Hand-over note after the visit to a company that builds, leases and repairs its own carton-packing machines.

They need a guided rodless air cylinder: a carriage that compressed air drives along a straight guide, to shift grippers and stops between two end positions. They take about 1,500 a year, all strokes together. This note covers the 610 mm stroke. Other strokes must not need new tooling.

**Fit**
- At most 840 mm long, 55 mm wide and 65 mm high.
- Under 3 kg, because one fitter mounts it overhead.
- Their tools need two M5 threads 20 mm apart, with 7 mm centring sleeves.
- Their foot brackets use four M3 screws on 7 x 28 mm at each end, and a 20 mm centring boss.
- Air fittings are M5 to ISO 16030. Many stations can only be piped from one end, and which end varies.
- End switches come from their stores: type 8 slot and 4 mm round.

**Work**
- 130 N of usable thrust at 6 bar; supply 2 to 8 bar.
- 5 kg on the carriage, stopped from 0.5 m/s without outside dampers.
- Up to 3 m/s at stations with their own dampers.
- Carriage loads, each alone: 930 N down or sideways, 7 N m in roll, 23 N m in pitch or yaw.
- No more than 0.1 mm of play between drive and carriage on reversal.
- Mounted level. With the air dumped, the carriage must move by hand.

**Surroundings**
- -10 to +60 C, with cardboard dust all day.

**Repairs**
- They pay for every stoppage. The outer dust protection must be changeable with the tool still on the carriage. Piston seals may be a workshop job, with hand tools.

**Price**
- They will pay about 480 euros, so our works cost should stay under 250 euros.

**Design reasoning**

**What the stroke, the load and the dust ask for**

- Stopping: the slide adds about 0.35 kg to the payload. ½ × 5.35 kg × (0.5 m/s)² = 0.67 J at each end.
- Thrust: 130 N must remain after friction. I allow 15% for seals and bands, so theory must give 153 N at 6 bar. At 8 bar that becomes 204 N, the load for every piece from the yoke to the carriage.
- Pitch from the drive: 204 N on the bore's axis against a load 40 mm above it gives 8.2 N m, inside the 23 N m asked.

**Decisions**

1. **A slotted barrel with a mechanical link.** A rod cylinder needs over 2 × 610 = 1,220 mm when extended, against 840 allowed. A magnetically coupled piston avoids the slot, but can break away in a hard stop and lose its place. A slot needs two bands, and I accept them.

2. **18 mm bore.** 254 mm² × 0.6 MPa × 0.85 = 130 N. A 16 mm bore gives 103 N. A 20 mm bore works but enlarges everything round it.

3. **A ball rail on top, the slot at the side.** Plain sliding pads with a friction of 0.15 would take 140 N at 930 N load, more than the 130 N of usable thrust. With the slot on top and the rail at the side, barrel, ball block and 10 mm plate make 34 + 13 + 10 = 57 mm of width, over the limit. The chosen layout is 50 mm wide and 57 mm high. A bought size 12 rail carries two blocks 50 mm apart. Each takes 465 N of the 930 N, or 460 N from 23 N m of pitch, against a dynamic rating of 2.84 kN.

4. **One extruded barrel for all strokes.** The 34 mm square 6063-T6 profile holds bore, slot, rail shoulder, switch grooves and two 3 mm air passages. Another stroke is another cut length. An outside air tube would save the passages but could snag. The back of the barrel is the hinge of a slotted tube, so no switch groove lies at its mid-height. I estimate 45 MPa there at 8 bar and 0.06 mm of slot opening, to be tested.

5. **Two bands that part round a thin neck.** A polyurethane band seals from inside. Its bead snaps behind two ridges 3 mm apart, so it stays seated without air. A 0.1 mm stainless band keeps dust out, held by magnet strips. The yoke's neck is 2.2 mm thick, which leaves 0.4 mm each side at the ridges. At its slots it is 30 mm long: 204 N × 14 mm / (2.2 × 30² / 6) = 9 MPa.

6. **A floating piston and a guided yoke.** If bore and rail both guided one stiff piece, they would bind. So the ball guide carries the yoke, which clears the barrel. Two acetal piston ends push on it and float at least 0.3 mm across it. Pins in wide eyes tow them when the carriage is moved by hand.

7. **A clamped coupling instead of a loose driver.** A loose fork tolerates misalignment but knocks on reversal. I dowel a steel block to the driver, set it true at mid-stroke, and clamp it into a notch in the carriage with an M4 screw from each end. The thrust acts 27.3 mm from these screws (24.5 mm across, 12 mm up), so 204 N gives 5.6 N m.

8. **Air cushions of 16 mm.** A tube on each cap enters a seal in the piston, and trapped air leaves past a needle. At 8 bar the mean force is 204 N + 0.67 J / 16 mm = 246 N, which the leading piston end carries. Over the 235 mm² round the tube that is about 1.05 MPa. A rubber bumper takes the last contact.

9. **One cap design for both ends.** The far cap is the same piece turned over, and either can be the supply end. This saves a die and a set of fixtures, which the cost aim favours. From one end, air for the far side passes a 2.5 mm drilling of 4.9 mm². At 3 m/s the piston needs 0.76 l/s of compressed air, or 155 m/s in that drilling. I expect about 2 m/s this way, and full speed only with a supply at each cap.

**Making 1,500 a year**

- Barrel, caps, carriage and yoke: 6063-T6 extrusions, machined and anodised. Constant sections put the slot, window and tunnels into the die.
- Piston ends, wear rings, deflectors and wipers: moulded acetal. At 3,000 of each a year, moulds cost less than machining. They ask for 0.6 degrees of draft on deep walls and for partings away from sealing faces. The piston end's seal grooves are turned afterwards.
- Piston cups and cushion seals: moulded nitrile. Bumpers: die cut.
- Coupling block and band clamps: milled steel. Cushion tubes and needles: turned.
- Cover band: hard 301 strip, slotted and sheared. Felt backings: 0.5 mm sheet of the same steel, laser-cut.
- Bought: rail and blocks, sealing band profile, magnet, magnet and felt strips, O-rings, screws, pins, balls, plugs and grease nipples.
- Cables: none. Switches drop into the barrel's grooves. Hoses screw into the caps, which stand still.

**Assembly, from the rail outward**

1. Set the rail against its shoulder, tighten its 29 screws and slide on the blocks. Stick in the magnet strips.
2. Fit seals and wear rings to the piston ends. Fit dowels, magnet and deflectors to the yoke, then pin on the piston ends.
3. Lay the sealing band in the bore, then slide the greased piston in, threading the band through it.
4. Fit out the caps, stake each gland over its needle, and screw the caps on.
5. Slide in the band clamps, stretch the sealing band by 1% and clamp it.
6. Thread and fix the cover band. Fit one wiper, slide in the two felt strips on their backings, then fit the other wiper.
7. Put on the coupling block and carriage. At mid-stroke set the driver on 0.2 mm feeler strips, then tighten the two thrust screws.
8. Grease, leak-test and set the cushions.

**Repairs with and without the tool**

Cover band and wipers are fixed by screws reached from the side, so the tool stays on. With one wiper off, the felt strips slide out endways on their backings. For the piston seals, the tool and carriage come off, both bands are freed at one end, that cap comes off, and the piston slides out. The coupling must then be set again.

**Check against the brief**

- Stroke 610 mm: met. Length 760, width 50, height 57 mm: met.
- Other strokes without new tooling: met. The extrusion dies and moulds serve every length.
- Mass under 3 kg: met. Barrel 1.41 (720 mm² × 727 mm × 2.7 g/cm³), rail 0.47, moving parts 0.35 and the rest 0.17 make about 2.4 kg. My budget was 2.2 kg.
- Tool threads and sleeves, foot pattern and boss, both switch types: met. The caps close the grooves' ends, which would bar switches that slide in endways. So each groove's mouth is milled to full width over the 35 mm next to each cap, and takes such switches up to 33 mm long. A solid boss would cover the cushion needle, so the bracket needs an opening there. If theirs has none, which they have yet to tell us, the needle must move.
- M5 fittings: met only for those under 12 mm across their corners, because the two top ports lie 12.3 mm apart. Set evenly about the middle they would lie 11 mm apart, so the one over the air passage stands further out. A cap screw beside it, and the bands' window beside the other, leave hardly any room for more. The cap's rounded corner begins 4.2 mm from the outer port's middle, so a fitting's seal there may be at most 8.4 mm across. We still need the sizes of their fittings; larger ones would need a new port layout.
- Piping from either end: met, but at the far end the two side-by-side ports face down.
- Thrust 130 N at 6 bar: not yet shown. 153 N less a guessed 15% leaves 130 N, with no margin, so the friction allowance is to be tested. So is running at 2 bar. If friction takes more, the bore must grow.
- 5 kg from 0.5 m/s: to be tested. 0.67 J is close to the 0.7 J I allow the cushions. If they fall short, they must be made longer.
- 3 m/s: to be tested with both caps supplied; missed from one end, at about 2 m/s. The barrel's air passages and the 2.5 mm drillings must grow, to a size worked out from the pressure drop, and move outward, or their O-rings would meet the bore's chamfer. That takes wall from the barrel, whose stress and slot opening must be worked out again.
- 930 N down, 7 N m, 23 N m: within the guide's rating. The roll puts 7 N m / 10 mm / 2 = 350 N on a ball row of each block, against half of 2.84 kN. Not yet shown for the barrel, which is held only at its caps: its bending at mid-stroke and the pull on the M3 screws there must be worked out before release, and its sag is to be tested.
- 930 N sideways: met in line with the ball tracks, as a load that acts alone: 465 N on each block, against 2.84 kN. At the load face, 18 mm higher, it also rolls the carriage, and the 7 N m roll limit allows only 389 N. This stays open: we must ask how high their side loads act, and more than 389 N at that face must be checked against the guide maker's roll rating, and needs a larger guide if it exceeds that.
- Play under 0.1 mm: met under pressure. The notch is at most 0.052 mm longer than the block, and the screws draw it shut. After a move by hand, the towed piston end can stand 0.4 mm off the yoke until air returns.
- Free by hand when vented: there is no brake, but the push needed isn't shown and must be measured with the air dumped.
- -10 to +60 C and dust: to be tested. The stretched inner band, cover band, sprung wipers and felt strips serve this.
- Dust protection changed with the tool on: met. The carriage hides the upper felt strip, which could not be reached if it were stuck to the driver. So both strips are stuck to 0.5 mm steel backings, held at their ends by the wipers, and slide out and in endways once one wiper is off.
- Piston seals with hand tools: met.
- Works cost: not costed. Parts and labour must be priced against the 250 euros before release. Common caps, cut-to-length profiles, moulded small parts and a bought guide serve it.
- Weak spots: a damaged needle means a new cap, because its gland is staked; whether that suits their repairs is a question for the buyer. The sealing band needs its own extrusion die at a supplier.

The larger air passages are not yet in the model that follows. Its release waits for them, because they settle the barrel's extrusion die.

design.py (build123d, millimetres) builds the pieces and their assembly, and ends with product, the parts list, where each made piece names the folder of its shop programs. Its other words: bodies: what moves as one, the first standing still; joins: how the copies of a body hold; joints: a tree, each at 0 in the pose drawn; holds_by: the pair that keeps a setting, or hand, or load; flexible: thin and springy; stops: copies that meet at the end of a range; cables: drawn only; order: each copy with the way it comes from, and how far; show: about six seconds of the product at work; stands: false if it is held, hung or bolted down; mounted: what a wall, door or bench holds; set: formed after fitting; bends: pressed aside as the other moves; in_place: wound, tied or threaded where it sits; carries: the load of its use; yearly: how many are made in a year; spec: the ratings, loads, sizes and flows of such a product; drives: what moves each axis; tools: tool points with their payload; tolerances: datums, sizes and fits that matter, by piece. Part 1 of 2:

FILE: design.py
"""Guided rodless air cylinder, 18 mm bore, 610 mm stroke.

The barrel runs along y, its slot faces +x and the ball rail lies on top. Every made piece has
its origin on the bore's axis, except the small turned and rubber ones, which stand along z.
"""

import math
from collections import namedtuple

from build123d import *


# A pattern of like holes: their mouths, the way in, drill and depth, lead-in chamfer, thread and its depth.
Holes = namedtuple("Holes", "spots way d depth lead tap thread flat", defaults=(0, 0, 0, False))
PX, NX, PY, NY, PZ, NZ = (1, 0, 0), (-1, 0, 0), (0, 1, 0), (0, -1, 0), (0, 0, 1), (0, 0, -1)
SIDES = (-1, 1)
ON_END = (Align.CENTER, Align.CENTER, Align.MIN)
PITCH = {2: 0.4, 2.5: 0.45, 3: 0.5, 4: 0.7, 5: 0.8, 6: 1.0}  # ISO metric coarse threads
TAP_DRILL = {2: 1.6, 2.5: 2.05, 3: 2.5, 4: 3.3, 5: 4.2, 6: 5.0}
DRILL_POINT = 0.3  # height of a 118 degree point, in diameters
LEAD = 0.3  # lead-in chamfer of holes
DIE_R = 0.4  # least corner radius of the extrusions
DRAFT = 0.6  # degrees, on mouldings
ROOT_R = 0.4  # at the roots of moulded ribs
TAPER = math.tan(math.radians(DRAFT))

# Main sizes
BORE = 18  # sized to H9 by the extruder, and hard anodised
STROKE = 610
DEAD = 75  # carriage centre to end face, at the end of the stroke
LENGTH = STROKE + 2 * DEAD
SQUARE = 34
HALF = SQUARE / 2
CAP_L = 16.5
BARREL_L = LENGTH - 2 * CAP_L
PARKED = 7  # the carriage stands this far from the near end of its stroke
SLIDE_Y = PARKED - STROKE / 2
RATED_BAR, MOST_BAR = 6, 8
PISTON_AREA = math.pi * BORE**2 / 4
RATED_FORCE, MOST_FORCE = (round(PISTON_AREA * bar / 10) for bar in (RATED_BAR, MOST_BAR))
EFFICIENCY = 0.85  # what the friction of seals and bands leaves
GUIDE_RATING = 930  # newtons on the carriage, downward or sideways
ROLL_RATING, PITCH_RATING = 7000, 23000  # N mm, each alone

# Barrel
BARREL_R = 6
FLUTE_R, FLUTE_DEEP, FLUTE_ANGLES = 0.8, 0.5, (28, 62)  # two fine flutes along each corner
BORE_LEAD = 0.5
SLOT_W, RIDGE_GAP = 3.6, 3  # two ridges narrow the slot, and the sealing band snaps in behind them
SEAT_W, SEAT_X, RIDGE_END = 6, 10, 10.6  # the band's seat narrows from the bore to the ridges
SEAT_FOOT = math.sqrt(BORE**2 - SEAT_W**2) / 2
RECESS_W, RECESS_X = 6.6, 13.5  # the cover band lies sunk in the side
SHOULDER_W, SHOULDER_H = 2.5, 1  # datum edge for the rail
# The back is the hinge of the slotted tube and has no groove at mid-height: 8 bar pulls it with 45 MPa and opens the slot 0.06.
GROOVE_MOUTH, GROOVE_W, GROOVE_DEEP, GROOVE_LIP = 5.2, 6.5, 4.5, 1.2  # for type 8 slot switches
GROOVE_X, GROOVE_R = 5, 1  # it lies below, toward the slot
ROUND_GROOVE_D, ROUND_GROOVE_MOUTH, ROUND_GROOVE_Z = 4.3, 3, -7.5  # for 4 mm round-slot switches, low in the back
ENTRY_L, ENTRY_R, ENTRY_PLAY = 35, 2, 0.2  # beside each cap the grooves' mouths are milled wider, for switches that slide in endways
PASSAGE_D, PASSAGE_X, PASSAGE_Z = 3, -6.5, 10.5  # lengthwise air passages
VOIDS = ((6, 11.5, 4), (12.5, 7, 3.5), (12.5, -7, 3.5), (-13, 6.5, 4), (-13, 0, 3))  # x, z and diameter of the voids that even out the walls
CAP_SCREWS = [(x * 12, z * 12) for x in SIDES for z in SIDES]

# Ball guide: miniature profile rail 12 with two standard blocks
RAIL_W, RAIL_H, RAIL_WAIST, RAIL_PITCH, RAIL_COUNT = 12, 8, 10, 25, 29
RAIL_L = BARREL_L - 2  # it ends clear of the caps, so that they seat on the barrel
RAIL_HOLE, RAIL_HEAD, RAIL_SINK = 3.5, 6, 4.5
RAIL_YS = [(k - (RAIL_COUNT - 1) / 2) * RAIL_PITCH for k in range(RAIL_COUNT)]
BLOCK_W, BLOCK_H, BLOCK_GAP, BLOCK_STEEL, BLOCK_L = 27, 13, 3, 21.7, 34.7
BLOCK_Y = 25  # each block from the carriage's centre
BLOCK_SCREWS = [(x * 10, y * 7.5) for x in SIDES for y in SIDES]
BLOCK_THREAD = 3.5
RETURN_X, RETURN_Z, RETURN_D = 10, 5.5, 3.4  # the balls' return tubes
GREASE_D = 2  # the blocks are ordered with an inlet in the top

# Carriage
CARRIAGE_L, TABLE_W = 85, 32
TABLE_Z = 40
UNDER_Z = HALF + BLOCK_H
SIDE_X = 33  # outer face of leg, coupling block and driver
SLOPE_Z, LEG_Z = 20.5, 6.5  # foot of the sloping face, and of the leg
INNER_X, INNER_Z, LEG_X = 14, 18, 18  # the inside steps round the barrel's corner
EDGE_R, END_CHAMFER = 0.6, 0.6
BLOCK_SCREW_SINK = 3.1
LOAD_YS = (-6, 14)
CENTRING_D, CENTRING_DEEP = 7, 1.6  # for 7 mm centring sleeves
NIPPLE_Z, NIPPLE_D, NIPPLE_HEAD, NIPPLE_HEAD_H, NIPPLE_L = 35, 4, 6, 1.5, 5.5  # drive-in funnel nipple
NIPPLE_GRIP = 0.04  # its shank is this much larger than the reamed seat
THRUST_X, THRUST_Z = 24.5, 12
THRUST_SINK, THRUST_SCREW_L = 9, 20  # an M4 screw from each end clamps the coupling block in the notch

# Coupling block: dowelled and screwed to the driver, set true at mid-stroke, then clamped to the carriage.
# So the ball guide carries the yoke, its roll and the moment of the offset thrust (5.6 N m at 8 bar; the clamped ends hold 18).
COUPLING_L, COUPLING_W, COUPLING_H = 40, 14, 13
COUPLING_X = SIDE_X - COUPLING_W / 2
DRIVER_H = 12
COUPLING_Z = DRIVER_H / 2
COUPLING_TOP = COUPLING_Z + COUPLING_H
COUPLING_ROOM = 0.5  # over the block, for setting it
COUPLING_FIT = 0.02  # of the notch's length, between bare faces; the thrust screws draw it shut, so more would bow the carriage
NOTCH_BAND, COUPLING_BAND = 0.012, 0.004  # plus or minus, on each end of the gauged notch and of the ground block
COUPLING_CHAMFER, COUPLING_LEAD = 0.4, 0.6  # its upright edges, and its top
COUPLING_SINK = 4.2
DOWEL_D, DOWEL_L, DOWEL_X, DOWEL_Y = 3, 8, 29.5, 15
DOWEL_DEEP, DOWEL_GRIP, DOWEL_PLAY = 4.5, 0.02, 0.03  # pressed into the driver, a slip fit in the block's unplated holes
DOWEL_ZONE = 0.02  # position of their holes
NOTCH_L, NOTCH_Z = COUPLING_L + COUPLING_FIT, COUPLING_TOP + COUPLING_ROOM

# Bands: each leaves its seat at its foot, measured from the piston's centre, and they pass either side of the neck
BAND_PLAY = 0.15
BAND_FOOT, BAND_LIFT, BAND_ANGLE, BAND_R = 41, 4.8, 15, 25  # the sealing band's ramp
BAND_SLOPE = math.tan(math.radians(BAND_ANGLE))
BAND_KNEE = BAND_FOOT - BAND_LIFT / BAND_SLOPE
BEAD_X, SEAL_TOP, SEAL_TOP_W = 10.5, 11.1, 2.4  # its bead, as wide as the slot, draws it onto its seat with the air off
SEAL_END = 1  # from the cap's end face; it is clamped 1% stretched, twice what it outgrows the barrel by at 60 C
STRIP_W, STRIP_T = 1.5, 1  # rubber magnet strips under the cover band's edges
COVER_W = 6.2
COVER_FOOT, COVER_LIFT, COVER_ANGLE, COVER_R = 45, 5.1, 13, 55  # the cover band's ramp; the deflectors carry it clear of the yoke
COVER_T = 0.1  # each pass bends it to and fro with 175 to 250 MPa, half or less of what hard 301 strip endures
COVER_SLOPE = math.tan(math.radians(COVER_ANGLE))
COVER_KNEE = COVER_FOOT - COVER_LIFT / COVER_SLOPE
COVER_X = RECESS_X + STRIP_T
COVER_TOP = COVER_X + COVER_T
COVER_END, COVER_SLOT_W, COVER_SLOT_L = 8.2, 2.7, 3.7  # slotted, so that it can be drawn taut

# Yoke: piston body, neck and driver in one extrusion, which hangs from the carriage and clears the barrel by 0.4 or more
YOKE_D, NECK_T, NECK_L = 16.8, 2.2, 40
DRIVER_X, DRIVER_L = 17.5, 79
TUNNEL_W = 6.8  # the bands' ways through the yoke
SEAL_TUNNEL, COVER_TUNNEL = (3, 6.5), (19, 22.5)
FLOOR_R = 2.6  # corners of the opening that lets the cover band into the driver
SOCKET_X, SOCKET_W, SOCKET_T = -2.5, 8, 3.3  # takes the magnet and the piston ends' tongues
FORK_X, FORK_W, FORK_THROAT = 13, 5, 2  # a deflector snaps into an L-slot in each end of the neck
CATCH_W, CATCH_L = 7, 3  # the L's foot points at the bore, and gives the barb a flat shoulder
CATCH_X = FORK_X - (CATCH_W - FORK_W) / 2
PIN_D, PIN_L, PISTON_PIN_Y = 2, 10, 15  # ISO 8752 spring pins
WIPER_SCREW_Y, DRIVER_HOLE_Y = 35.5, 30
WIPER_SCREW_SINK = 2.5
MAGNET_L, MAGNET_W, MAGNET_T = 20, 7, 3
FELT, FELT_SQUEEZE = 1.5, 0.25  # a square felt strip in a rebate closes each long side of the driver
FELT_X = HALF - FELT_SQUEEZE + FELT / 2
BACKING_T, BACKING_TIP_L, BACKING_TIP_W, BACKING_PLAY = 0.5, 1.5, 0.8, 0.1  # the felt's steel backing has its tips in the wipers; with one wiper off it slides out endways

# Deflector and wiper
DEFLECTOR_TIP, DEFLECTOR_TIP_R, DEFLECTOR_NOSE = 38, 2, 2  # the nose leads it into the slot
SADDLE_W, SADDLE_T, SADDLE_END, SADDLE_CORNER = 6, 1.2, 35, 2.5  # carries the cover band, and holds the deflector between the driver's walls
ARM_T, ARM_ROOT, ARM_RELIEF, ARM_PLAY = 1.8, 4.5, 1, 0.1  # a snap arm on the bore's side, rooted inside the deflector
KEY_T = FORK_W - 2 * ARM_PLAY - ARM_T - ARM_RELIEF  # a stiff key beside it takes the push of the sealing band
BARB, BARB_PLAY, BARB_R, ARM_TIP = 0.5, 0.15, 0.2, 0.5
WIPER_T, WIPER_GAP = (CARRIAGE_L - DRIVER_L) / 2, 0.2  # the driver is set on feeler strips of WIPER_GAP, under the wipers and beside their shoes
SHOE_W, SHOE_X = RECESS_W - 2 * WIPER_GAP, 15.7
SCRAPER_L, SCRAPER_T, SCRAPER_BITE = 9, 0.8, 0.3  # a sprung lip on the shoe sweeps the cover band and presses it down with 1 N; drawn free
TENON_L, TENON_W, TENON_T = 7, 6.5, 4.2  # screwed up against the tunnel's roof
TENON_X = COVER_TUNNEL[1] - TENON_T / 2

# End cap
CAP_X, CAP_R = 20, 6  # it stands proud on the slot side
WINDOW_W, WINDOW_X, WINDOW_R = 8.6, 16.5, 2  # the bands end in this window
FACE_D, FACE_DEEP = 20, 0.8  # centring recess
PORT_FACE_D = 12  # flat for the seal and hexagon of an M5 fitting to ISO 16030
SPIGOT_D, SPIGOT_L, SPIGOT_LEAD = BORE - 0.1, 6, 0.5
CAP_RING, CAP_RING_W = (15.5, 1.5), 2  # O-ring, squeezed 17%, and its groove
PASSAGE_RING, POCKET_D, POCKET_DEEP = (3, 1), 5.2, 0.75
PORT_X, PORT_Y, PORT_THREAD = 5.5, 10.5, 5.2  # M5 x 0.8 air ports
LINK_PORT_X = -6.8  # the top port over the passage stands further out, to part the fittings; 1 mm is left to the cap screw's hole
NEEDLE_Z = -2.5  # needle and end port, either side of the axis
AIR_D = 2.8  # cross drillings
BALL_D, BALL_GRIP, BALL_SINK = 3, 0.03, 2  # a ball pressed into a reamed drilling closes it
CAP_SCREW_SINK = 3.5
COVER_SCREW_Y, JACK_SCREW_Y = 11.5, 4.5

# Band clamp: a set screw in the cap presses it down until its two feet stand on the window's floor
CLAMP_W, CLAMP_TOP, CLAMP_CHAMFER = 8, WINDOW_X - 0.9, 0.8
CLAMP_FROM, CLAMP_STEP, CLAMP_TO = 2, 7, 15.5  # along the cap, from its end face
CHANNEL_W, CHANNEL_X = SEAT_W + 0.2, SEAL_TOP + 0.2  # the sealing band lies between the feet
JAW_X = SEAL_TOP - 0.5  # three teeth under the screw squeeze it by a quarter
GULLET_W, GULLET_PITCH, GULLET_DEEP = 1.5, 2, 0.3  # between the teeth
JACK_SCREW_L = 6  # tightened to 0.3 N m; its point stands in a pit of the clamp, and pins it

# Cushion: tube, bumper and needle
CUSHION_L = 16
TUBE_D, TUBE_BORE, TUBE_GRIP = 5, 3, 0.04
TUBE_NOSE, TUBE_TIP_D = 2.5, 3.5  # nose and seal find each other from 0.8 off centre; the piston strays 0.25, and the seal 0.45 in it
TUBE_LEAD, COLLAR_D, COLLAR_T = 1, 6.6, 1
BUMPER_D, BUMPER_T = 11, 1.5
LIP_SETBACK = 2.5  # the cushion seal's lip, behind the piston's face
TUBE_L = LIP_SETBACK + CUSHION_L + TUBE_NOSE - 0.5  # the lip closes before the nose is right in
NEEDLE_BORE, NEEDLE_BORE_END, NEEDLE_THREAD_END, CHAMBER_END, BLEED_D = 4, 6.5, 11.5, 14, 1.2
NEEDLE_HEAD_D, NEEDLE_HEAD_L, NEEDLE_SLOT_W, NEEDLE_SLOT_DEEP = 3.9, 3.4, 0.6, 0.6
NEEDLE_RING, NEEDLE_GROOVE_AT, NEEDLE_GROOVE_W = (2.5, 1), 1.3, 1.3
NEEDLE_RELIEF_D, NEEDLE_RELIEF_W, NEEDLE_THREAD_TO = 2.2, 1.1, 7.7
STEM_D, STEM_TO, POINT_D, NEEDLE_L = 1.8, 9.7, 0.8, 12.7
NEEDLE_OPEN = 0.75  # set a turn and a half off its seat; fully open at three turns
SEAT_Y = CHAMBER_END + DRILL_POINT * (TAP_DRILL[3] - BLEED_D)
NEEDLE_Y = SEAT_Y - NEEDLE_OPEN - STEM_TO - (NEEDLE_L - STEM_TO) * (STEM_D - BLEED_D) / (STEM_D - POINT_D)
STAKE_D, STAKE_Y = 3.2, NEEDLE_Y - NEEDLE_OPEN  # the gland's mouth is staked over the needle's head, and stops it fully open
PUNCH_IN, PUNCH_OUT = 4.2, 5.4  # the ring that the staking punch leaves

# Piston end, measured from the piston's centre. It only pushes on the yoke, with its ribs, and floats 0.3 or more across it, so that bore and rail cannot bind.
PISTON_Y = DEAD - CAP_L - SPIGOT_L - BUMPER_T
NOSE_D, NOSE_T = 14.5, 1.5
CUP_ROOT_D, CUP_GROOVE_W = 12, 3.5
FLANGE_D, FLANGE_T = 17.7, 2  # presses the sealing band's bead past the ridges
FLANGE_FRONT = PISTON_Y - NOSE_T - CUP_GROOVE_W
FLANGE_BACK = FLANGE_FRONT - FLANGE_T
MOUTH_D, MOUTH_L, GLAND_D, GLAND_W = 7.4, 1.5, 9.4, 3.2  # gland of the cushion seal
HOLLOW_D, HOLLOW_L, HUB_D, HUB_FLOOR = 6.2, TUBE_L + 1, 10, 2  # room for the cushion tube
WEB_T, RIB_T, RIB_R, RIB_ANGLE = 3.2, 2.6, 7.5, 60  # five ribs, none toward the slot
TONGUE_W, TONGUE_END = 7.2, MAGNET_L / 2 + 0.2
EYE_D = PIN_D + 0.8  # the pin only tows it when the slide is moved by hand
VENT_COUNT, VENT_W, VENT_DEEP = 6, 1, 0.9  # they let air past the bumper on the return stroke, and are too narrow for its rubber to fill

# Wear ring, piston cup and cushion seal; they, the bore and the bands are greased for life
RING_D, RING_LAND, RING_GAP = BORE - 0.2, 3, 7.4
RING_ROOM = 0.7  # behind the ring, for the stub of its gate
RING_L = FLANGE_BACK - NECK_L / 2 - RING_ROOM
LUG_T, LUG_R = 1.4, 5.6  # two lugs key the ring to the piston end's web
CUP_L, HEEL_T, HEEL_PLAY, LIP_T, LIP_SQUEEZE = 3.1, 1.2, 0.2, 0.85, 0.3
CUSHION_SEAL_D, CUSHION_SEAL_L = GLAND_D - 0.9, GLAND_W - 0.4  # it floats in its gland, as a check valve
CUSHION_SQUEEZE, LIP_LEAD, LIP_Z = 0.3, 0.35, GLAND_W + MOUTH_L - LIP_SETBACK
BYPASS_COUNT, BYPASS_W = 4, 2.5  # notches in its rim


def tapped(spots, way, size, thread, depth, lead=LEAD):
    """A pattern of metric tapped holes."""
    return Holes(spots, way, TAP_DRILL[size], depth, lead, size, thread)


RAIL_TAPS = tapped([(0, y, HALF) for y in RAIL_YS], NZ, 3, 5.3, 6.1)
BARREL_TAPS = [tapped([(x, s * BARREL_L / 2, z) for x, z in CAP_SCREWS], (0, -s, 0), 3, 8.5, 10.5) for s in SIDES]

CAP_SCREW_HOLES = Holes([(x, 0, z) for x, z in CAP_SCREWS], PY, 3.4, CAP_L)
CAP_SCREW_SINKS = Holes(CAP_SCREW_HOLES.spots, PY, 6, CAP_SCREW_SINK, flat=True)
FOOT_TAPS = tapped([(x * 3.5, 0, z * 14) for x in SIDES for z in SIDES], PY, 3, 5, 6)
FOOT_PINS = Holes([(s * 9.5, 0, -s * 7) for s in SIDES], PY, 2.5, 4)
END_PORT = tapped([(-PORT_X, FACE_DEEP, NEEDLE_Z)], PY, 5, 6, PORT_Y)
PORT_FACE = Holes([(-PORT_X, 0, NEEDLE_Z)], PY, PORT_FACE_D, FACE_DEEP, flat=True)
NEEDLE_GLAND = Holes([(PORT_X, FACE_DEEP, NEEDLE_Z)], PY, NEEDLE_BORE, NEEDLE_BORE_END - FACE_DEEP, LEAD, flat=True)
NEEDLE_TAP = tapped(NEEDLE_GLAND.spots, PY, 3, NEEDLE_THREAD_END - FACE_DEEP, CHAMBER_END - FACE_DEEP, 0)
BLEED = Holes([(PORT_X, CAP_L + SPIGOT_L, NEEDLE_Z)], NY, BLEED_D, CAP_L + SPIGOT_L - CHAMBER_END)
TUBE_SEAT = Holes([(0, CAP_L + SPIGOT_L, 0)], NY, TUBE_D, SPIGOT_L - 0.5, LEAD, flat=True)  # reamed
TUBE_FLOOR = Holes(TUBE_SEAT.spots, NY, TUBE_D - 0.2, SPIGOT_L, flat=True)  # the tube is pressed down to it
MAIN_WAY = Holes(TUBE_SEAT.spots, NY, TUBE_BORE, CAP_L + SPIGOT_L - PORT_Y + 1)
LINK_WAYS = Holes([(PASSAGE_X, CAP_L, s * PASSAGE_Z) for s in SIDES], NY, 2.5, CAP_L - PORT_Y + 0.5)
POCKETS = Holes(LINK_WAYS.spots, NY, POCKET_D, POCKET_DEEP, flat=True)
TOP_PORTS = tapped([(x, PORT_Y, HALF) for x in (LINK_PORT_X, PORT_X)], NZ, 5, PORT_THREAD, 8)
DOWN_WAY = Holes(TOP_PORTS.spots[1:], NZ, AIR_D, HALF - NEEDLE_Z + 0.5)  # near port to the needle
CROSS_WAY = Holes([(-HALF, PORT_Y, 0)], PX, BALL_D - BALL_GRIP, HALF + PORT_X + 0.3, LEAD)  # on to the cushion tube
UP_WAY = Holes([(-PORT_X, PORT_Y, -HALF)], PZ, BALL_D - BALL_GRIP, HALF + 0.3, LEAD)  # from the other cap's far port
COVER_SCREW_HOLE = Holes([(CAP_X, COVER_SCREW_Y, 0)], NX, 5, CAP_X - WINDOW_X + 0.5)
JACK_TAP = tapped([(CAP_X, JACK_SCREW_Y, 0)], NX, 3, CAP_X - WINDOW_X + 1, CAP_X - WINDOW_X + 1)

COVER_TAP = tapped([(COVER_X, COVER_SCREW_Y, 0)], NX, 2.5, COVER_X - CHANNEL_X, COVER_X - CHANNEL_X, 0)
JACK_PIT = Holes([(CLAMP_TOP, JACK_SCREW_Y, 0)], NX, 3.2, CLAMP_TOP - CAP_X + JACK_SCREW_L, flat=True)

PISTON_PIN_HOLES = Holes([(SOCKET_X, s * PISTON_PIN_Y, YOKE_D / 2) for s in SIDES], NZ, PIN_D, YOKE_D)
COUPLING_TAP = tapped([(COUPLING_X, 0, COUPLING_Z)], NZ, 4, DRIVER_H, DRIVER_H)
DRIVER_TAPS = tapped([(SIDE_X, s * DRIVER_HOLE_Y, 0) for s in SIDES], NX, 4, 6, 8)
WIPER_SCREW_HOLES = Holes([(SIDE_X, s * WIPER_SCREW_Y, 0) for s in SIDES], NX, 2.4, SIDE_X - COVER_TUNNEL[1] + 0.5)
WIPER_SCREW_SINKS = Holes(WIPER_SCREW_HOLES.spots, NX, 4.2, WIPER_SCREW_SINK, flat=True)
TENON_TAP = tapped([(COVER_TUNNEL[1], WIPER_SCREW_Y, 0)], NX, 2, TENON_T, TENON_T, 0)
COUPLING_HOLE = Holes([(COUPLING_X, 0, COUPLING_TOP)], NZ, 4.5, COUPLING_H)
COUPLING_BORE = Holes(COUPLING_HOLE.spots, NZ, 8, COUPLING_SINK, flat=True)
DOWEL_SEATS = Holes([(DOWEL_X, s * DOWEL_Y, COUPLING_Z) for s in SIDES], NZ, DOWEL_D - DOWEL_GRIP, DOWEL_DEEP, LEAD, flat=True)  # reamed
DOWEL_HOLES = Holes(DOWEL_SEATS.spots, PZ, DOWEL_D + DOWEL_PLAY, DOWEL_L - DOWEL_DEEP + 0.5, LEAD, flat=True)  # reamed
SEAT_PILOTS, DOWEL_PILOTS = (Holes(h.spots, h.way, DOWEL_D - 0.2, h.depth + 0.7) for h in (DOWEL_SEATS, DOWEL_HOLES))
THRUST_TAPS = [tapped([(THRUST_X, s * COUPLING_L / 2, THRUST_Z)], (0, -s, 0), 4, 8, 10) for s in SIDES]

TABLE_T = TABLE_Z - UNDER_Z
BLOCK_SCREW_HOLES = Holes([(x, s * BLOCK_Y + y, TABLE_Z) for s in SIDES for x, y in BLOCK_SCREWS], NZ, 3.4, TABLE_T)
BLOCK_SCREW_SINKS = Holes(BLOCK_SCREW_HOLES.spots, NZ, 6, BLOCK_SCREW_SINK, flat=True)
LOAD_TAPS = tapped([(0, y, TABLE_Z) for y in LOAD_YS], NZ, 5, TABLE_T, TABLE_T, 0)
CENTRING_BORES = Holes(LOAD_TAPS.spots, NZ, CENTRING_D, CENTRING_DEEP, flat=True)
KEY_WAY = Holes([(COUPLING_X, 0, NOTCH_Z)], PZ, 7.5, TABLE_Z - NOTCH_Z - 5)  # the coupling screw and its key go in through it
GREASE_DROPS = Holes([(0, s * BLOCK_Y, UNDER_Z) for s in SIDES], PZ, GREASE_D, NIPPLE_Z - UNDER_Z)
NIPPLE_SINKS = [Holes([(0, s * CARRIAGE_L / 2, NIPPLE_Z)], (0, -s, 0), NIPPLE_HEAD + 0.4, NIPPLE_HEAD_H + 0.5, flat=True) for s in SIDES]
NIPPLE_SEATS = [Holes(h.spots, h.way, NIPPLE_D, NIPPLE_L + 2.5, flat=True) for h in NIPPLE_SINKS]
GREASE_WAYS = [Holes(h.spots, h.way, NIPPLE_D - 0.2, CARRIAGE_L / 2 - BLOCK_Y + 2.5) for h in NIPPLE_SINKS]
THRUST_SINKS = [Holes([(THRUST_X, s * CARRIAGE_L / 2, THRUST_Z)], (0, -s, 0), 8, THRUST_SINK, flat=True) for s in SIDES]
THRUST_HOLES = [Holes(h.spots, h.way, 4.8, (CARRIAGE_L - NOTCH_L) / 2) for h in THRUST_SINKS]  # wide, for setting the block


def cut_holes(*patterns):
    """Cuts hole patterns into the part that is being built."""
    for h in patterns:
        mouth = (h.tap or h.d) / 2
        steps = [(mouth + h.lead, 0), (mouth, h.lead)] if h.lead else [(mouth, 0)]
        if h.tap and h.thread < h.depth:
            steps += [(mouth, h.thread), (h.d / 2, h.thread)]
        steps += [(steps[-1][0], h.depth), (0, h.depth + (0 if h.flat else DRILL_POINT * h.d))]
        with Locations(*[Plane(spot, z_dir=h.way) for spot in h.spots]):
            add(turned([(0, 0), *steps]), mode=Mode.SUBTRACT)


def turned(outline):
    """The solid that an outline of (radius, z) sweeps about z."""
    with BuildPart() as part:
        with BuildSketch(Plane.XZ):
            Polygon(*outline, align=None)
        revolve(axis=Axis.Z)
    return part.part


def across(y, way=1):
    """The plane across the bore at y. With way -1 its sketch axes are x and z; with 1 they are x and -z."""
    return Plane((0, y, 0), x_dir=PX, z_dir=(0, way, 0))


def band_path(x, lift, foot, knee, end):
    """The corners of a band's run from cap to cap, lifted aside where the yoke stands."""
    return [(x, end - LENGTH / 2), (x, SLIDE_Y - foot), (x + lift, SLIDE_Y - knee),
            (x + lift, SLIDE_Y + knee), (x, SLIDE_Y + foot), (x, LENGTH / 2 - end)]


def barrel_section():
    with BuildSketch() as section:
        RectangleRounded(SQUARE, SQUARE, BARREL_R)
        with Locations((-(RAIL_W + SHOULDER_W) / 2, HALF)):
            Rectangle(SHOULDER_W, 2 * SHOULDER_H)
        for quarter in range(4):
            with Locations(Rot(0, 0, 90 * quarter) * Pos(HALF - BARREL_R, HALF - BARREL_R)):
                with PolarLocations(BARREL_R + FLUTE_R - FLUTE_DEEP, 2, FLUTE_ANGLES[0], FLUTE_ANGLES[1] - FLUTE_ANGLES[0], endpoint=True):
                    Circle(FLUTE_R, mode=Mode.SUBTRACT)
        Circle(BORE / 2, mode=Mode.SUBTRACT)
        slot = [(SEAT_FOOT, SEAT_W / 2), (SEAT_X, RIDGE_GAP / 2), (RIDGE_END, SLOT_W / 2), (RECESS_X, SLOT_W / 2), (RECESS_X, RECESS_W / 2), (HALF, RECESS_W / 2)]
        Polygon(*[(x, -z) for x, z in slot], *slot[::-1], align=None, mode=Mode.SUBTRACT)
        with Locations((GROOVE_X, -HALF)):
            Rectangle(GROOVE_MOUTH, 2 * GROOVE_LIP, mode=Mode.SUBTRACT)
            with Locations((0, (GROOVE_LIP + GROOVE_DEEP) / 2)):
                Rectangle(GROOVE_W, GROOVE_DEEP - GROOVE_LIP, mode=Mode.SUBTRACT)
        for deep, radius in ((GROOVE_DEEP, GROOVE_R), (GROOVE_LIP, DIE_R)):
            fillet([v for v in section.vertices() if math.isclose(v.Y, deep - HALF) and math.isclose(abs(v.X - GROOVE_X), GROOVE_W / 2)], radius)
        with Locations((ROUND_GROOVE_D / 2 + DIE_R / 2 - HALF, ROUND_GROOVE_Z)):
            Circle(ROUND_GROOVE_D / 2, mode=Mode.SUBTRACT)
            Rectangle(ROUND_GROOVE_D, ROUND_GROOVE_MOUTH, align=(Align.MAX, Align.CENTER), mode=Mode.SUBTRACT)
        for x, z, d in (*[(PASSAGE_X, s * PASSAGE_Z, PASSAGE_D) for s in SIDES], *VOIDS):
            with Locations((x, z)):
                Circle(d / 2, mode=Mode.SUBTRACT)
    return section.sketch


def make_barrel():
    with BuildPart() as barrel:
        extrude(Plane.XZ * barrel_section(), amount=BARREL_L / 2, both=True)
        with Locations(*[across(s * BARREL_L / 2, -s) for s in SIDES]):
            Cone(BORE / 2 + BORE_LEAD, BORE / 2 - BORE_LEAD, 2 * BORE_LEAD, align=ON_END, mode=Mode.SUBTRACT)
        with BuildSketch(Plane.XY.offset(-HALF)):  # the switch grooves' entries, below and in the back
            with Locations(*[(GROOVE_X, s * BARREL_L / 2) for s in SIDES]):
                RectangleRounded(GROOVE_W + ENTRY_PLAY, 2 * ENTRY_L, ENTRY_R)
        extrude(amount=GROOVE_LIP + 2 * DIE_R, mode=Mode.SUBTRACT)
        with BuildSketch(Plane.YZ.offset(-HALF)):
            with Locations(*[(s * BARREL_L / 2, ROUND_GROOVE_Z) for s in SIDES]):
                RectangleRounded(2 * ENTRY_L, ROUND_GROOVE_D + ENTRY_PLAY, ENTRY_R)
        extrude(amount=(ROUND_GROOVE_D + DIE_R) / 2, mode=Mode.SUBTRACT)
        cut_holes(RAIL_TAPS, *BARREL_TAPS)
    return barrel.part


def cap_section():
    with BuildSketch() as window:
        with Locations((SEAT_FOOT, 0)):  # a flat ledge either side of the band, for the clamp's feet
            Rectangle(WINDOW_X - SEAT_FOOT, WINDOW_W, align=(Align.MIN, Align.CENTER))
        fillet(window.vertices().group_by(Axis.X)[-1], WINDOW_R)
        fillet(window.vertices().group_by(Axis.X)[0], LEAD)
        Circle(BORE / 2, mode=Mode.SUBTRACT)
    with BuildSketch() as section:
        with Locations(((CAP_X - HALF) / 2, 0)):
            RectangleRounded(CAP_X + HALF, SQUARE, CAP_R)
        add(window.sketch, mode=Mode.SUBTRACT)
    return section.sketch


def spigot_outline():
    """Radius and height above the cap's inner face."""
    r, root = SPIGOT_D / 2, CAP_RING[0] / 2
    low, high = (SPIGOT_L - CAP_RING_W) / 2, (SPIGOT_L + CAP_RING_W) / 2
    return [(0, 0), (r, 0), (r, low), (root, low), (root, high), (r, high), (r, SPIGOT_L - SPIGOT_LEAD), (r - SPIGOT_LEAD, SPIGOT_L), (0, SPIGOT_L)]


def cap_blank():
    """The end cap as machined, before its needle is staked in."""
    with BuildPart() as cap:
        extrude(Plane.XZ * cap_section(), amount=CAP_L, dir=PY)
        chamfer(cap.faces().sort_by(Axis.Y)[0].outer_wire().edges(), END_CHAMFER)
        with Locations(across(CAP_L)):
            add(turned(spigot_outline()))
        with Locations(across(0)):
            Cylinder(FACE_D / 2, FACE_DEEP, align=ON_END, mode=Mode.SUBTRACT)
        cut_holes(CAP_SCREW_HOLES, CAP_SCREW_SINKS, FOOT_TAPS, FOOT_PINS, PORT_FACE, COVER_SCREW_HOLE, JACK_TAP)
        cut_holes(TOP_PORTS, END_PORT, DOWN_WAY, CROSS_WAY, UP_WAY, MAIN_WAY, TUBE_FLOOR, TUBE_SEAT, LINK_WAYS, POCKETS)
        cut_holes(NEEDLE_TAP, NEEDLE_GLAND, BLEED)
    return cap.part


def make_end_cap():
    lip, inner, outer, deep = STAKE_D / 2, PUNCH_IN / 2, PUNCH_OUT / 2, STAKE_Y - FACE_DEEP
    with BuildPart() as cap:
        add(cap_blank())
        with Locations(Plane(NEEDLE_GLAND.spots[0], z_dir=PY)):
            add(turned([(lip, 0), (outer, 0), (outer, deep), (lip, deep)]))
            add(turned([(inner, 0), (outer, 0), ((inner + outer) / 2, deep)]), mode=Mode.SUBTRACT)
    return cap.part


def make_band_clamp():
    from_corner = (Align.MIN, Align.MIN, Align.CENTER)
    with BuildPart() as clamp:
        with BuildSketch(across(CLAMP_FROM)) as section:
            with Locations((SEAT_FOOT, 0)):
                Rectangle(CLAMP_TOP - SEAT_FOOT, CLAMP_W, align=(Align.MIN, Align.CENTER))
                Rectangle(JAW_X - SEAT_FOOT, CHANNEL_W, align=(Align.MIN, Align.CENTER), mode=Mode.SUBTRACT)
            chamfer(section.vertices().group_by(Axis.X)[-1], CLAMP_CHAMFER)
        extrude(amount=CLAMP_TO - CLAMP_FROM)
        with Locations((COVER_X, CLAMP_STEP, 0)):  # the cover band's bed
            Box(CLAMP_W, CLAMP_TO, CLAMP_W, align=from_corner, mode=Mode.SUBTRACT)
        with BuildSketch(Plane.YZ.offset(JAW_X)):  # under the bed the sealing band lies free
            with Locations((CLAMP_STEP, 0)):
                RectangleRounded(CLAMP_TO, CHANNEL_W, GULLET_W, align=(Align.MIN, Align.CENTER))
        extrude(amount=CHANNEL_X - JAW_X, mode=Mode.SUBTRACT)
        with BuildSketch(Plane.YZ.offset(JAW_X)):
            with Locations(*[(JACK_SCREW_Y + s * GULLET_PITCH / 2, 0) for s in SIDES]):
                SlotOverall(SEAT_W, GULLET_W, rotation=90)
        extrude(amount=GULLET_DEEP, mode=Mode.SUBTRACT)
        cut_holes(COVER_TAP, JACK_PIT)
    return clamp.part


def make_cushion_tube():
    """z = 0 lies on the spigot's face."""
    shank, bore, tip = (TUBE_D + TUBE_GRIP) / 2, TUBE_BORE / 2, BUMPER_T + TUBE_L
    with BuildPart() as tube:
        with BuildSketch(Plane.XZ):
            Polygon((bore, -SPIGOT_L), (shank - LEAD, -SPIGOT_L), (shank, TUBE_LEAD - SPIGOT_L), (shank, BUMPER_T), (COLLAR_D / 2, BUMPER_T),
                    (COLLAR_D / 2, BUMPER_T + COLLAR_T), (TUBE_D / 2, BUMPER_T + COLLAR_T), (TUBE_D / 2, tip - TUBE_NOSE),
                    (TUBE_TIP_D / 2, tip), (bore, tip), align=None)
        revolve(axis=Axis.Z)
    return tube.part


def make_bumper():
    with BuildPart() as bumper:
        with BuildSketch():
            Circle(BUMPER_D / 2)
            Circle(TUBE_D / 2, mode=Mode.SUBTRACT)
        extrude(amount=BUMPER_T)
    return bumper.part


def make_cushion_needle():
    """The slotted head lies at z = 0, the point up z."""
    head, root, relief = NEEDLE_HEAD_D / 2, NEEDLE_RING[0] / 2, NEEDLE_RELIEF_D / 2
    groove_end, relief_end = NEEDLE_GROOVE_AT + NEEDLE_GROOVE_W, NEEDLE_HEAD_L + NEEDLE_RELIEF_W
    with BuildPart() as needle:
        with BuildSketch(Plane.XZ):
            Polygon((0, 0), (head, 0), (head, NEEDLE_GROOVE_AT), (root, NEEDLE_GROOVE_AT), (root, groove_end), (head, groove_end),
                    (head, NEEDLE_HEAD_L - LEAD), (head - LEAD, NEEDLE_HEAD_L), (relief, NEEDLE_HEAD_L), (relief, relief_end), (1.5, relief_end),
                    (1.5, NEEDLE_THREAD_TO - LEAD), (1.5 - LEAD, NEEDLE_THREAD_TO), (STEM_D / 2, NEEDLE_THREAD_TO), (STEM_D / 2, STEM_TO),
                    (POINT_D / 2, NEEDLE_L), (0, NEEDLE_L), align=None)
        revolve(axis=Axis.Z)
        Box(2 * NEEDLE_HEAD_D, NEEDLE_SLOT_W, NEEDLE_SLOT_DEEP, align=ON_END, mode=Mode.SUBTRACT)
    return needle.part


def seal_section():
    """A trapezoid, whose flanks the air presses tight, with a bead that snaps in behind the ridges; its hollow foot completes the bore."""
    edge = [(SEAT_FOOT, SEAT_W / 2), (SEAT_X, RIDGE_GAP / 2), (BEAD_X, SLOT_W / 2), (SEAL_TOP, SEAL_TOP_W / 2)]
    with BuildSketch() as section:
        Polygon(*[(x, -z) for x, z in edge], *edge[::-1], align=None)
        Circle(BORE / 2, mode=Mode.SUBTRACT)
    return section.sketch


def make_sealing_band():
    with BuildPart() as band:
        with BuildLine() as run:
            FilletPolyline(*band_path((BORE / 2 + SEAL_TOP) / 2, -BAND_LIFT, BAND_FOOT, BAND_KNEE, SEAL_END), radius=BAND_R)
        sweep(across(SEAL_END - LENGTH / 2) * seal_section(), path=run.line)
    return band.part


def make_cover_band():
    with BuildPart() as band:
        with BuildLine() as run:
            FilletPolyline(*band_path(COVER_X + COVER_T / 2, COVER_LIFT, COVER_FOOT, COVER_KNEE, COVER_END), radius=COVER_R)
        with BuildSketch(across(COVER_END - LENGTH / 2)):
            with Locations((COVER_X + COVER_T / 2, 0)):
                Rectangle(COVER_T, COVER_W)
        sweep(path=run.line)
        with BuildSketch(Plane.YZ.offset(COVER_X)):
            with GridLocations(LENGTH - 2 * COVER_SCREW_Y, 0, 2, 1):
                SlotOverall(COVER_SLOT_L, COVER_SLOT_W)
        extrude(amount=COVER_T, mode=Mode.SUBTRACT)
    return band.part


def yoke_section():
    with BuildSketch() as section:
        Circle(YOKE_D / 2)
        Rectangle(DRIVER_X, NECK_T, align=(Align.MIN, Align.CENTER))
        with Locations((DRIVER_X, 0)):
            RectangleRounded(SIDE_X - DRIVER_X, DRIVER_H, EDGE_R, align=(Align.MIN, Align.CENTER))
        fillet([v for v in section.vertices() if math.isclose(abs(v.Y), NECK_T / 2)], DIE_R)
        with Locations(*[(FELT_X + BACKING_T / 2, s * (DRIVER_H - FELT - BACKING_PLAY) / 2) for s in SIDES]):
            Rectangle(FELT + BACKING_T, FELT + BACKING_PLAY, mode=Mode.SUBTRACT)
        for near, far in (SEAL_TUNNEL, COVER_TUNNEL):
            with Locations(((near + far) / 2, 0)):
                RectangleRounded(far - near, TUNNEL_W, DIE_R, mode=Mode.SUBTRACT)
        with Locations((SOCKET_X, 0)):
            RectangleRounded(SOCKET_W, SOCKET_T, DIE_R, mode=Mode.SUBTRACT)
    return section.sketch


def make_yoke():
    with BuildPart() as yoke:
        extrude(Plane.XZ * yoke_section(), amount=DRIVER_L / 2, both=True)
        with BuildSketch(Plane.YZ.offset(DRIVER_X)):  # body and neck are shorter than the driver
            with GridLocations(NECK_L + DRIVER_L, 0, 2, 1):
                Rectangle(DRIVER_L, BORE)
        extrude(amount=-DRIVER_X - BORE / 2, mode=Mode.SUBTRACT)
        with BuildSketch(Plane.YZ.offset(DRIVER_X)):  # the cover band rises through the driver's floor
            with GridLocations(NECK_L + DRIVER_L, 0, 2, 1):
                RectangleRounded(DRIVER_L, TUNNEL_W, FLOOR_R)
        extrude(amount=COVER_TUNNEL[0] + DIE_R - DRIVER_X, mode=Mode.SUBTRACT)
        with BuildSketch():
            with Locations(*[(FORK_X, s * NECK_L / 2) for s in SIDES]):
                Rectangle(FORK_W, 2 * FORK_THROAT + CATCH_L)
            with Locations(*[(CATCH_X, s * (NECK_L / 2 - FORK_THROAT - CATCH_L / 2)) for s in SIDES]):
                SlotOverall(CATCH_W, CATCH_L)
        extrude(amount=NECK_T, both=True, mode=Mode.SUBTRACT)
        cut_holes(PISTON_PIN_HOLES, COUPLING_TAP, SEAT_PILOTS, DOWEL_SEATS, DRIVER_TAPS, WIPER_SCREW_HOLES, WIPER_SCREW_SINKS)
    return yoke.part


def make_felt_backing():
    """The upper one; turned over, it serves below."""
    with BuildPart() as backing:
        with BuildSketch(Plane.YZ.offset(FELT_X + FELT / 2)):
            with Locations((0, DRIVER_H / 2 - FELT)):
                Rectangle(DRIVER_L, FELT, align=(Align.CENTER, Align.MIN))
                Rectangle(DRIVER_L + 2 * BACKING_TIP_L, BACKING_TIP_W, align=(Align.CENTER, Align.MIN))
        extrude(amount=BACKING_T)
    return backing.part


def deflector_outline():
    """Its flanks follow the two bands' bends."""
    inner, outer = SEAL_TOP - BAND_LIFT + BAND_PLAY, COVER_X + COVER_LIFT - BAND_PLAY
    with BuildSketch() as outline:
        Polygon((outer, 0), (outer, COVER_KNEE), (outer - (DEFLECTOR_TIP - COVER_KNEE) * COVER_SLOPE, DEFLECTOR_TIP),
                (inner + (DEFLECTOR_TIP - BAND_KNEE) * BAND_SLOPE, DEFLECTOR_TIP), (inner, BAND_KNEE), (inner, 0), align=None)
        for y, radius in ((COVER_KNEE, COVER_R - BAND_PLAY), (BAND_KNEE, BAND_R - (SEAL_TOP - BORE / 2) / 2), (DEFLECTOR_TIP, DEFLECTOR_TIP_R)):
            fillet([v for v in outline.vertices() if math.isclose(v.Y, y)], radius)
        Rectangle(2 * SIDE_X, NECK_L, mode=Mode.SUBTRACT)
    return outline.sketch


def make_deflector():
    """A wedge on the neck's end: one flank turns the sealing band in, the other lifts the cover band."""
    back, wedge = NECK_L / 2, deflector_outline()
    flank, catch, tip = FORK_W / 2 - ARM_PLAY, -FORK_THROAT - BARB_PLAY, ARM_TIP - FORK_THROAT - CATCH_L
    arm = [(flank - ARM_T, ARM_ROOT), (flank - ARM_T, tip), (flank - 2 * ARM_PLAY, tip), (FORK_W / 2 + BARB, catch - BARB_PLAY), (FORK_W / 2 + BARB, catch), (flank, catch), (flank, ARM_ROOT)]
    key = [(flank - KEY_T, 0), (flank - KEY_T, tip), (flank - BARB, tip), (flank, tip + 2 * BARB), (flank, 0)]
    with BuildPart() as deflector:
        with BuildSketch() as outline:
            add(wedge)
            with Locations((FORK_X - flank + ARM_T / 2, back)):
                RectangleRounded(ARM_T + 2 * ARM_RELIEF, 2 * ARM_ROOT, ROOT_R, mode=Mode.SUBTRACT)
            with Locations((FORK_X, back)):
                Polygon(*[(-x, y) for x, y in arm[::-1]], align=None)
                Polygon(*key, align=None)
            fillet([v for v in outline.vertices() if math.isclose(v.Y, back + ARM_ROOT) and math.isclose(abs(v.X - FORK_X + flank - ARM_T / 2), ARM_T / 2)], ROOT_R)
            fillet(outline.vertices().sort_by_distance((FORK_X - flank, back + catch))[0], BARB_R)
        extrude(amount=NECK_T / 2, both=True)
        with BuildSketch():  # the saddle, along the outer flank
            add(wedge)
            with Locations((-SADDLE_T, 0)):
                add(wedge, mode=Mode.SUBTRACT)
            Rectangle(2 * SIDE_X, 2 * SADDLE_END, mode=Mode.INTERSECT)
        extrude(amount=SADDLE_W / 2, both=True)
        side = [(0, NECK_T / 2), (back, NECK_T / 2), (back + SADDLE_CORNER, SADDLE_W / 2), (SADDLE_END - SADDLE_CORNER, SADDLE_W / 2),
                (SADDLE_END, NECK_T / 2), (DEFLECTOR_TIP - DEFLECTOR_NOSE, NECK_T / 2), (DEFLECTOR_TIP, NECK_T / 2 - LEAD)]
        with BuildSketch(Plane.YZ):  # the saddle's corners, and the nose
            Polygon(*[(y, -z) for y, z in side], *side[::-1], align=None)
        extrude(amount=SIDE_X, mode=Mode.INTERSECT)
    return deflector.part


def scraper(under=0.0):
    """The wiper's sprung lip; with under, that much more on the band's side."""
    with BuildPart() as lip:
        for y, x, width in ((0, SHOE_X, SHOE_W), (SCRAPER_L, COVER_TOP - SCRAPER_BITE, SHOE_W - 2 * SCRAPER_L * TAPER)):
            with BuildSketch(across(CARRIAGE_L / 2 + y)):
                with Locations((x + SCRAPER_T, 0)):
                    Rectangle(SCRAPER_T + under, width, align=(Align.MAX, Align.CENTER))
        loft(ruled=True)
    return lip.part


def wiper_blank():
    """The wiper as it leaves the mould, before its tenon is drilled and tapped."""
    back, front = DRIVER_L / 2, DRIVER_L / 2 + WIPER_T
    heel = SHOE_X + WIPER_T * (SHOE_X - COVER_TOP + SCRAPER_BITE) / SCRAPER_L
    with BuildPart() as wiper:
        with BuildSketch(across(back)):
            with Locations((HALF + WIPER_GAP, 0)):
                RectangleRounded(SIDE_X - HALF - WIPER_GAP, DRIVER_H, EDGE_R, align=(Align.MIN, Align.CENTER))
        extrude(amount=WIPER_T)
        with BuildSketch(across(back)):  # pockets for the tips of the felt backings
            with Locations(*[(FELT_X + (FELT + BACKING_T) / 2, s * (DRIVER_H / 2 - FELT + BACKING_TIP_W / 2)) for s in SIDES]):
                Rectangle(BACKING_T + 2 * BACKING_PLAY, BACKING_TIP_W + 2 * BACKING_PLAY)
        extrude(amount=BACKING_TIP_L + BACKING_PLAY, mode=Mode.SUBTRACT)
        with BuildSketch():  # the shoe runs in the recess, over the cover band's ramp
            Polygon((heel, back), (DRIVER_X, back), (DRIVER_X, front), (SHOE_X, front), align=None)
        extrude(amount=SHOE_W / 2, both=True)
        add(scraper())
        with BuildSketch(across(back, -1)):
            with Locations((TENON_X, 0)):
                RectangleRounded(TENON_T, TENON_W, EDGE_R)
        extrude(amount=TENON_L, taper=DRAFT)
        chamfer(wiper.faces().sort_by(Axis.Y)[0].edges(), LEAD)
    return wiper.part


def make_wiper():
    with BuildPart() as wiper:
        add(wiper_blank())
        cut_holes(TENON_TAP)
    return wiper.part


def piston_blank():
    """The piston end as it leaves the mould, before its two grooves are turned and its pin hole is drilled."""
    back, ramp = NECK_L / 2, BORE / 2 - 3 * BAND_PLAY
    hub_l = HOLLOW_L + HUB_FLOOR - (PISTON_Y - FLANGE_BACK)
    nose_l, gland_end = PISTON_Y - FLANGE_FRONT, MOUTH_L + GLAND_W
    rib_l = FLANGE_BACK - back
    with BuildPart() as end:
        with BuildSketch(across(FLANGE_BACK, -1)):
            Rectangle(2 * BORE, WEB_T)
        extrude(amount=FLANGE_BACK - TONGUE_END, taper=DRAFT)
        with BuildSketch():  # the web's edge toward the slot is the sealing band's ramp, its end the tongue
            tongue, slim = (SOCKET_X - TONGUE_W / 2, SOCKET_X + TONGUE_W / 2), (back - TONGUE_END) * TAPER + LEAD
            Polygon((-RIB_R + LEAD, FLANGE_BACK), (-RIB_R + LEAD + rib_l * TAPER, back), (tongue[0], back), (tongue[0] + slim, TONGUE_END),
                    (tongue[1] - slim, TONGUE_END), (tongue[1], back), (ramp - BAND_LIFT - 0.05, back), (ramp - BAND_LIFT, BAND_KNEE),
                    (ramp, BAND_FOOT), (FLANGE_D / 2 + 0.05, FLANGE_BACK), align=None)
        extrude(amount=WEB_T, both=True, mode=Mode.INTERSECT)
        with Locations(across(FLANGE_BACK, -1)):  # the ramp runs out into the flange's rim
            Cone(FLANGE_D / 2, FLANGE_D / 2 - FLANGE_BACK * TAPER, FLANGE_BACK, align=ON_END, mode=Mode.INTERSECT)
        for angle in range(RIB_ANGLE, 360, RIB_ANGLE):  # the ribs carry the wear ring, and the thrust
            with BuildSketch(across(FLANGE_BACK, -1)):
                with Locations(Rot(0, 0, angle)):
                    RectangleRounded(RIB_R, RIB_T, RIB_T / 3, align=(Align.MIN, Align.CENTER))
            extrude(amount=rib_l, taper=DRAFT)
        with Locations(across(FLANGE_BACK, -1)):
            Cone(HUB_D / 2, HUB_D / 2 - hub_l * TAPER, hub_l, align=ON_END)
        roots = [e for e in end.edges().filter_by(GeomType.BSPLINE) if e.length > HUB_D / 2 and math.hypot(e.center().X, e.center().Z) < HUB_D / 2]
        fillet([e for e in roots if e.is_interior], ROOT_R)
        with Locations(across(FLANGE_BACK)):
            Cylinder(FLANGE_D / 2, FLANGE_T, align=ON_END)
        with Locations(across(FLANGE_FRONT)):
            Cone(NOSE_D / 2 + nose_l * TAPER, NOSE_D / 2, nose_l, align=ON_END)
        with Locations(across(PISTON_Y, -1)):
            Cone(MOUTH_D / 2, MOUTH_D / 2 - gland_end * TAPER, gland_end, align=ON_END, mode=Mode.SUBTRACT)
            Cone(HOLLOW_D / 2, HOLLOW_D / 2 - HOLLOW_L * TAPER, HOLLOW_L, align=ON_END, mode=Mode.SUBTRACT)
            with PolarLocations(NOSE_D / 2, VENT_COUNT):
                Box(NOSE_D, VENT_W, VENT_DEEP, align=ON_END, mode=Mode.SUBTRACT)
    return end.part


def make_piston_end():
    with BuildPart() as end:
        add(piston_blank())
        with BuildSketch():
            with Locations((CUP_ROOT_D / 2, FLANGE_FRONT)):
                Rectangle(BORE / 2, CUP_GROOVE_W, align=(Align.MIN, Align.MIN))
            with Locations((0, PISTON_Y - MOUTH_L)):
                Rectangle(GLAND_D / 2, GLAND_W, align=(Align.MIN, Align.MAX))
        revolve(axis=Axis.Y, mode=Mode.SUBTRACT)
        with Locations((SOCKET_X, PISTON_PIN_Y, 0)):
            Cylinder(EYE_D / 2, SOCKET_T, mode=Mode.SUBTRACT)
    return end.part


def make_wear_ring():
    """Open toward the slot. Its bearing land lies at z = 0, against the piston end's flange."""
    outer, inner, slim = RING_D / 2, RIB_R + 0.05, RING_L * TAPER
    with BuildPart() as ring:
        with BuildSketch(Plane.XZ):
            Polygon((inner, 0), (outer, 0), (outer, RING_LAND), (outer - slim, RING_L), (inner - slim, RING_L), align=None)
        revolve(axis=Axis.Z)
        with BuildSketch():
            with Locations(*[(-(LUG_R + inner) / 2, s * ((WEB_T + LUG_T) / 2 + slim)) for s in SIDES]):
                Rectangle(inner - LUG_R, LUG_T)
        extrude(amount=RING_L, taper=-DRAFT)
        fillet([e for e in ring.edges() if e.center().X < 0 and e.geom_type != GeomType.CIRCLE and e.length > RING_L / 2 and e.is_interior], ROOT_R)
        with BuildSketch():
            with Locations((BORE / 2, 0)):
                Rectangle(BORE / 2, RING_GAP)
        extrude(amount=RING_L, taper=-DRAFT, mode=Mode.SUBTRACT)
    return ring.part


def make_piston_cup():
    """A U-cup with its heel on z = 0; both lips are drawn as far out as they press."""
    root, bore = CUP_ROOT_D / 2, BORE / 2
    inner, outer = root - LIP_SQUEEZE, bore + LIP_SQUEEZE
    with BuildPart() as cup:
        with BuildSketch(Plane.XZ) as section:
            Polygon((root, 0), (bore - HEEL_PLAY, 0), (outer, CUP_L), (outer - LIP_T, CUP_L), (bore - HEEL_PLAY - LIP_T, HEEL_T),
                    (root + HEEL_PLAY + LIP_T, HEEL_T), (inner + LIP_T, CUP_L), (inner, CUP_L), align=None)
            fillet(section.vertices().group_by(Axis.Y)[1], 0.5)
        revolve(axis=Axis.Z)
    return cup.part


def make_cushion_seal():
    """Its lip has a funnel for the tube. Trapped air seats its heel, at z = 0, on the gland's floor; supply air lifts it off, and passes round it and through its rim."""
    outer, lip = CUSHION_SEAL_D / 2, TUBE_D / 2 - CUSHION_SQUEEZE
    with BuildPart() as seal:
        with BuildSketch(Plane.XZ):
            Polygon((TUBE_D / 2 + HEEL_PLAY, 0), (outer, 0), (outer, CUSHION_SEAL_L), (outer - LIP_T, CUSHION_SEAL_L), (outer - LIP_T, LIP_Z),
                    (lip + LIP_LEAD, LIP_Z), (lip, LIP_Z - LIP_LEAD), align=None)
        revolve(axis=Axis.Z)
        with BuildSketch(Plane.XY.offset(LIP_Z)):
            with PolarLocations(outer, BYPASS_COUNT):
                Rectangle(outer, BYPASS_W)
        extrude(amount=CUSHION_SEAL_L - LIP_Z, mode=Mode.SUBTRACT)
    return seal.part


def carriage_section():
    with BuildSketch() as section:
        Polygon((-TABLE_W / 2, TABLE_Z), (-TABLE_W / 2, UNDER_Z), (INNER_X, UNDER_Z), (INNER_X, INNER_Z), (LEG_X, INNER_Z - (LEG_X - INNER_X)),
                (LEG_X, LEG_Z), (SIDE_X, LEG_Z), (SIDE_X, SLOPE_Z), (TABLE_W / 2, TABLE_Z), align=None)
        fillet([v for v in section.vertices() if (v.X, v.Y) != (INNER_X, UNDER_Z)], 2 * EDGE_R)
    return section.sketch

def make_carriage():
    with BuildPart() as carriage:
        extrude(Plane.XZ * carriage_section(), amount=CARRIAGE_L / 2, both=True)
        chamfer(carriage.faces().filter_by(Axis.Y).edges(), END_CHAMFER)
        with Locations((SIDE_X, 0, NOTCH_Z)):
            Box(2 * (SIDE_X - INNER_X + 1), NOTCH_L, NOTCH_Z, align=(Align.CENTER, Align.CENTER, Align.MAX), mode=Mode.SUBTRACT)
        cut_holes(BLOCK_SCREW_HOLES, BLOCK_SCREW_SINKS, LOAD_TAPS, CENTRING_BORES, KEY_WAY, GREASE_DROPS)
        cut_holes(*GREASE_WAYS, *NIPPLE_SEATS, *NIPPLE_SINKS, *THRUST_HOLES, *THRUST_SINKS)
    return carriage.part


def coupling_outline(end_stock=0.0):
    with BuildSketch() as outline:
        with Locations((COUPLING_X, 0)):
            Rectangle(COUPLING_W, COUPLING_L + 2 * end_stock)
        chamfer(outline.vertices(), COUPLING_CHAMFER + end_stock)
    return outline.sketch


def make_coupling_block():
    with BuildPart() as block:
        extrude(Plane.XY.offset(COUPLING_Z) * coupling_outline(), amount=COUPLING_H)
        chamfer(block.faces().sort_by(Axis.Z)[-1].edges(), COUPLING_LEAD)
        cut_holes(COUPLING_HOLE, COUPLING_BORE, DOWEL_PILOTS, DOWEL_HOLES, *THRUST_TAPS)
    return block.part


# Bought parts


def rail_section(play=0.0):
    w, waist, h = RAIL_W / 2 + play, RAIL_WAIST / 2 + play, RAIL_H
    side = [(w, -play), (w, 0.45 * h), (waist, 0.58 * h), (waist, 0.68 * h), (w, 0.8 * h), (w, 0.95 * h + play), (w - 0.05 * h, h + play)]
    with BuildSketch(Plane.XZ) as section:
        Polygon(*side, *[(-x, z) for x, z in side[::-1]], align=None)
    return section.sketch


def make_rail():
    with BuildPart() as rail:
        extrude(rail_section(), amount=RAIL_L / 2, both=True)
        with Locations(*[(0, y, RAIL_H) for y in RAIL_YS]):
            CounterBoreHole(RAIL_HOLE / 2, RAIL_HEAD / 2, RAIL_SINK)
    return rail.part


def return_tubes():
    with BuildSketch(Plane.XZ) as section:
        with Locations(*[(s * RETURN_X, RETURN_Z) for s in SIDES]):
            Circle(RETURN_D / 2)
    return section.sketch


def make_ball_block():
    with BuildPart() as block:
        with Locations((0, 0, BLOCK_GAP)):
            Box(BLOCK_W, BLOCK_STEEL, BLOCK_H - BLOCK_GAP, align=ON_END)
        chamfer(block.edges().filter_by(Axis.Y), LEAD)
        extrude(rail_section(0.05), amount=BLOCK_L, both=True, mode=Mode.SUBTRACT)
        extrude(return_tubes(), amount=BLOCK_L, both=True, mode=Mode.SUBTRACT)
        cut_holes(Holes([(x, y, BLOCK_H) for x, y in BLOCK_SCREWS], NZ, 3, BLOCK_THREAD + 1), Holes([(0, 0, BLOCK_H)], NZ, GREASE_D, BLOCK_H - RAIL_H))
    return block.part


def make_ball_returns():
    """The plastic ends of a block, with their rail wipers and the two return tubes between them."""
    with BuildPart() as returns:
        with BuildSketch(Plane.XZ):
            with Locations((0, BLOCK_GAP)):
                RectangleRounded(BLOCK_W - 2 * LEAD, BLOCK_H - BLOCK_GAP - LEAD, EDGE_R, align=(Align.CENTER, Align.MIN))
        extrude(amount=BLOCK_L / 2, both=True)
        Box(2 * BLOCK_W, BLOCK_STEEL, 2 * BLOCK_H, mode=Mode.SUBTRACT)
        extrude(return_tubes(), amount=BLOCK_STEEL / 2, both=True)
        extrude(rail_section(0.1), amount=BLOCK_L, both=True, mode=Mode.SUBTRACT)
    return returns.part


def make_cap_screw(d, length):
    """ISO 4762"""
    head, key = {2: (3.8, 1.5), 2.5: (4.5, 2), 3: (5.5, 2.5), 4: (7, 3)}[d]
    with BuildPart() as screw:
        Cylinder(head / 2, d, align=ON_END)
        Cylinder(d / 2, length, align=(Align.CENTER, Align.CENTER, Align.MAX))
        rims = screw.edges().filter_by(GeomType.CIRCLE).sort_by(Axis.Z)
        chamfer([rims[0], rims[-1]], d / 10)
        with BuildSketch(Plane.XY.offset(d)):
            RegularPolygon(key / 2, 6, major_radius=False)
        extrude(amount=-0.55 * d, mode=Mode.SUBTRACT)
    return screw.part


def make_set_screw(d, length):
    """ISO 4026"""
    with BuildPart() as screw:
        Cylinder(d / 2, length, align=(Align.CENTER, Align.CENTER, Align.MAX))
        chamfer(screw.edges().filter_by(GeomType.CIRCLE).sort_by(Axis.Z)[0], 0.12 * d)
        with BuildSketch():
            RegularPolygon(d / 4, 6, major_radius=False)
        extrude(amount=-0.39 * length, mode=Mode.SUBTRACT)
    return screw.part
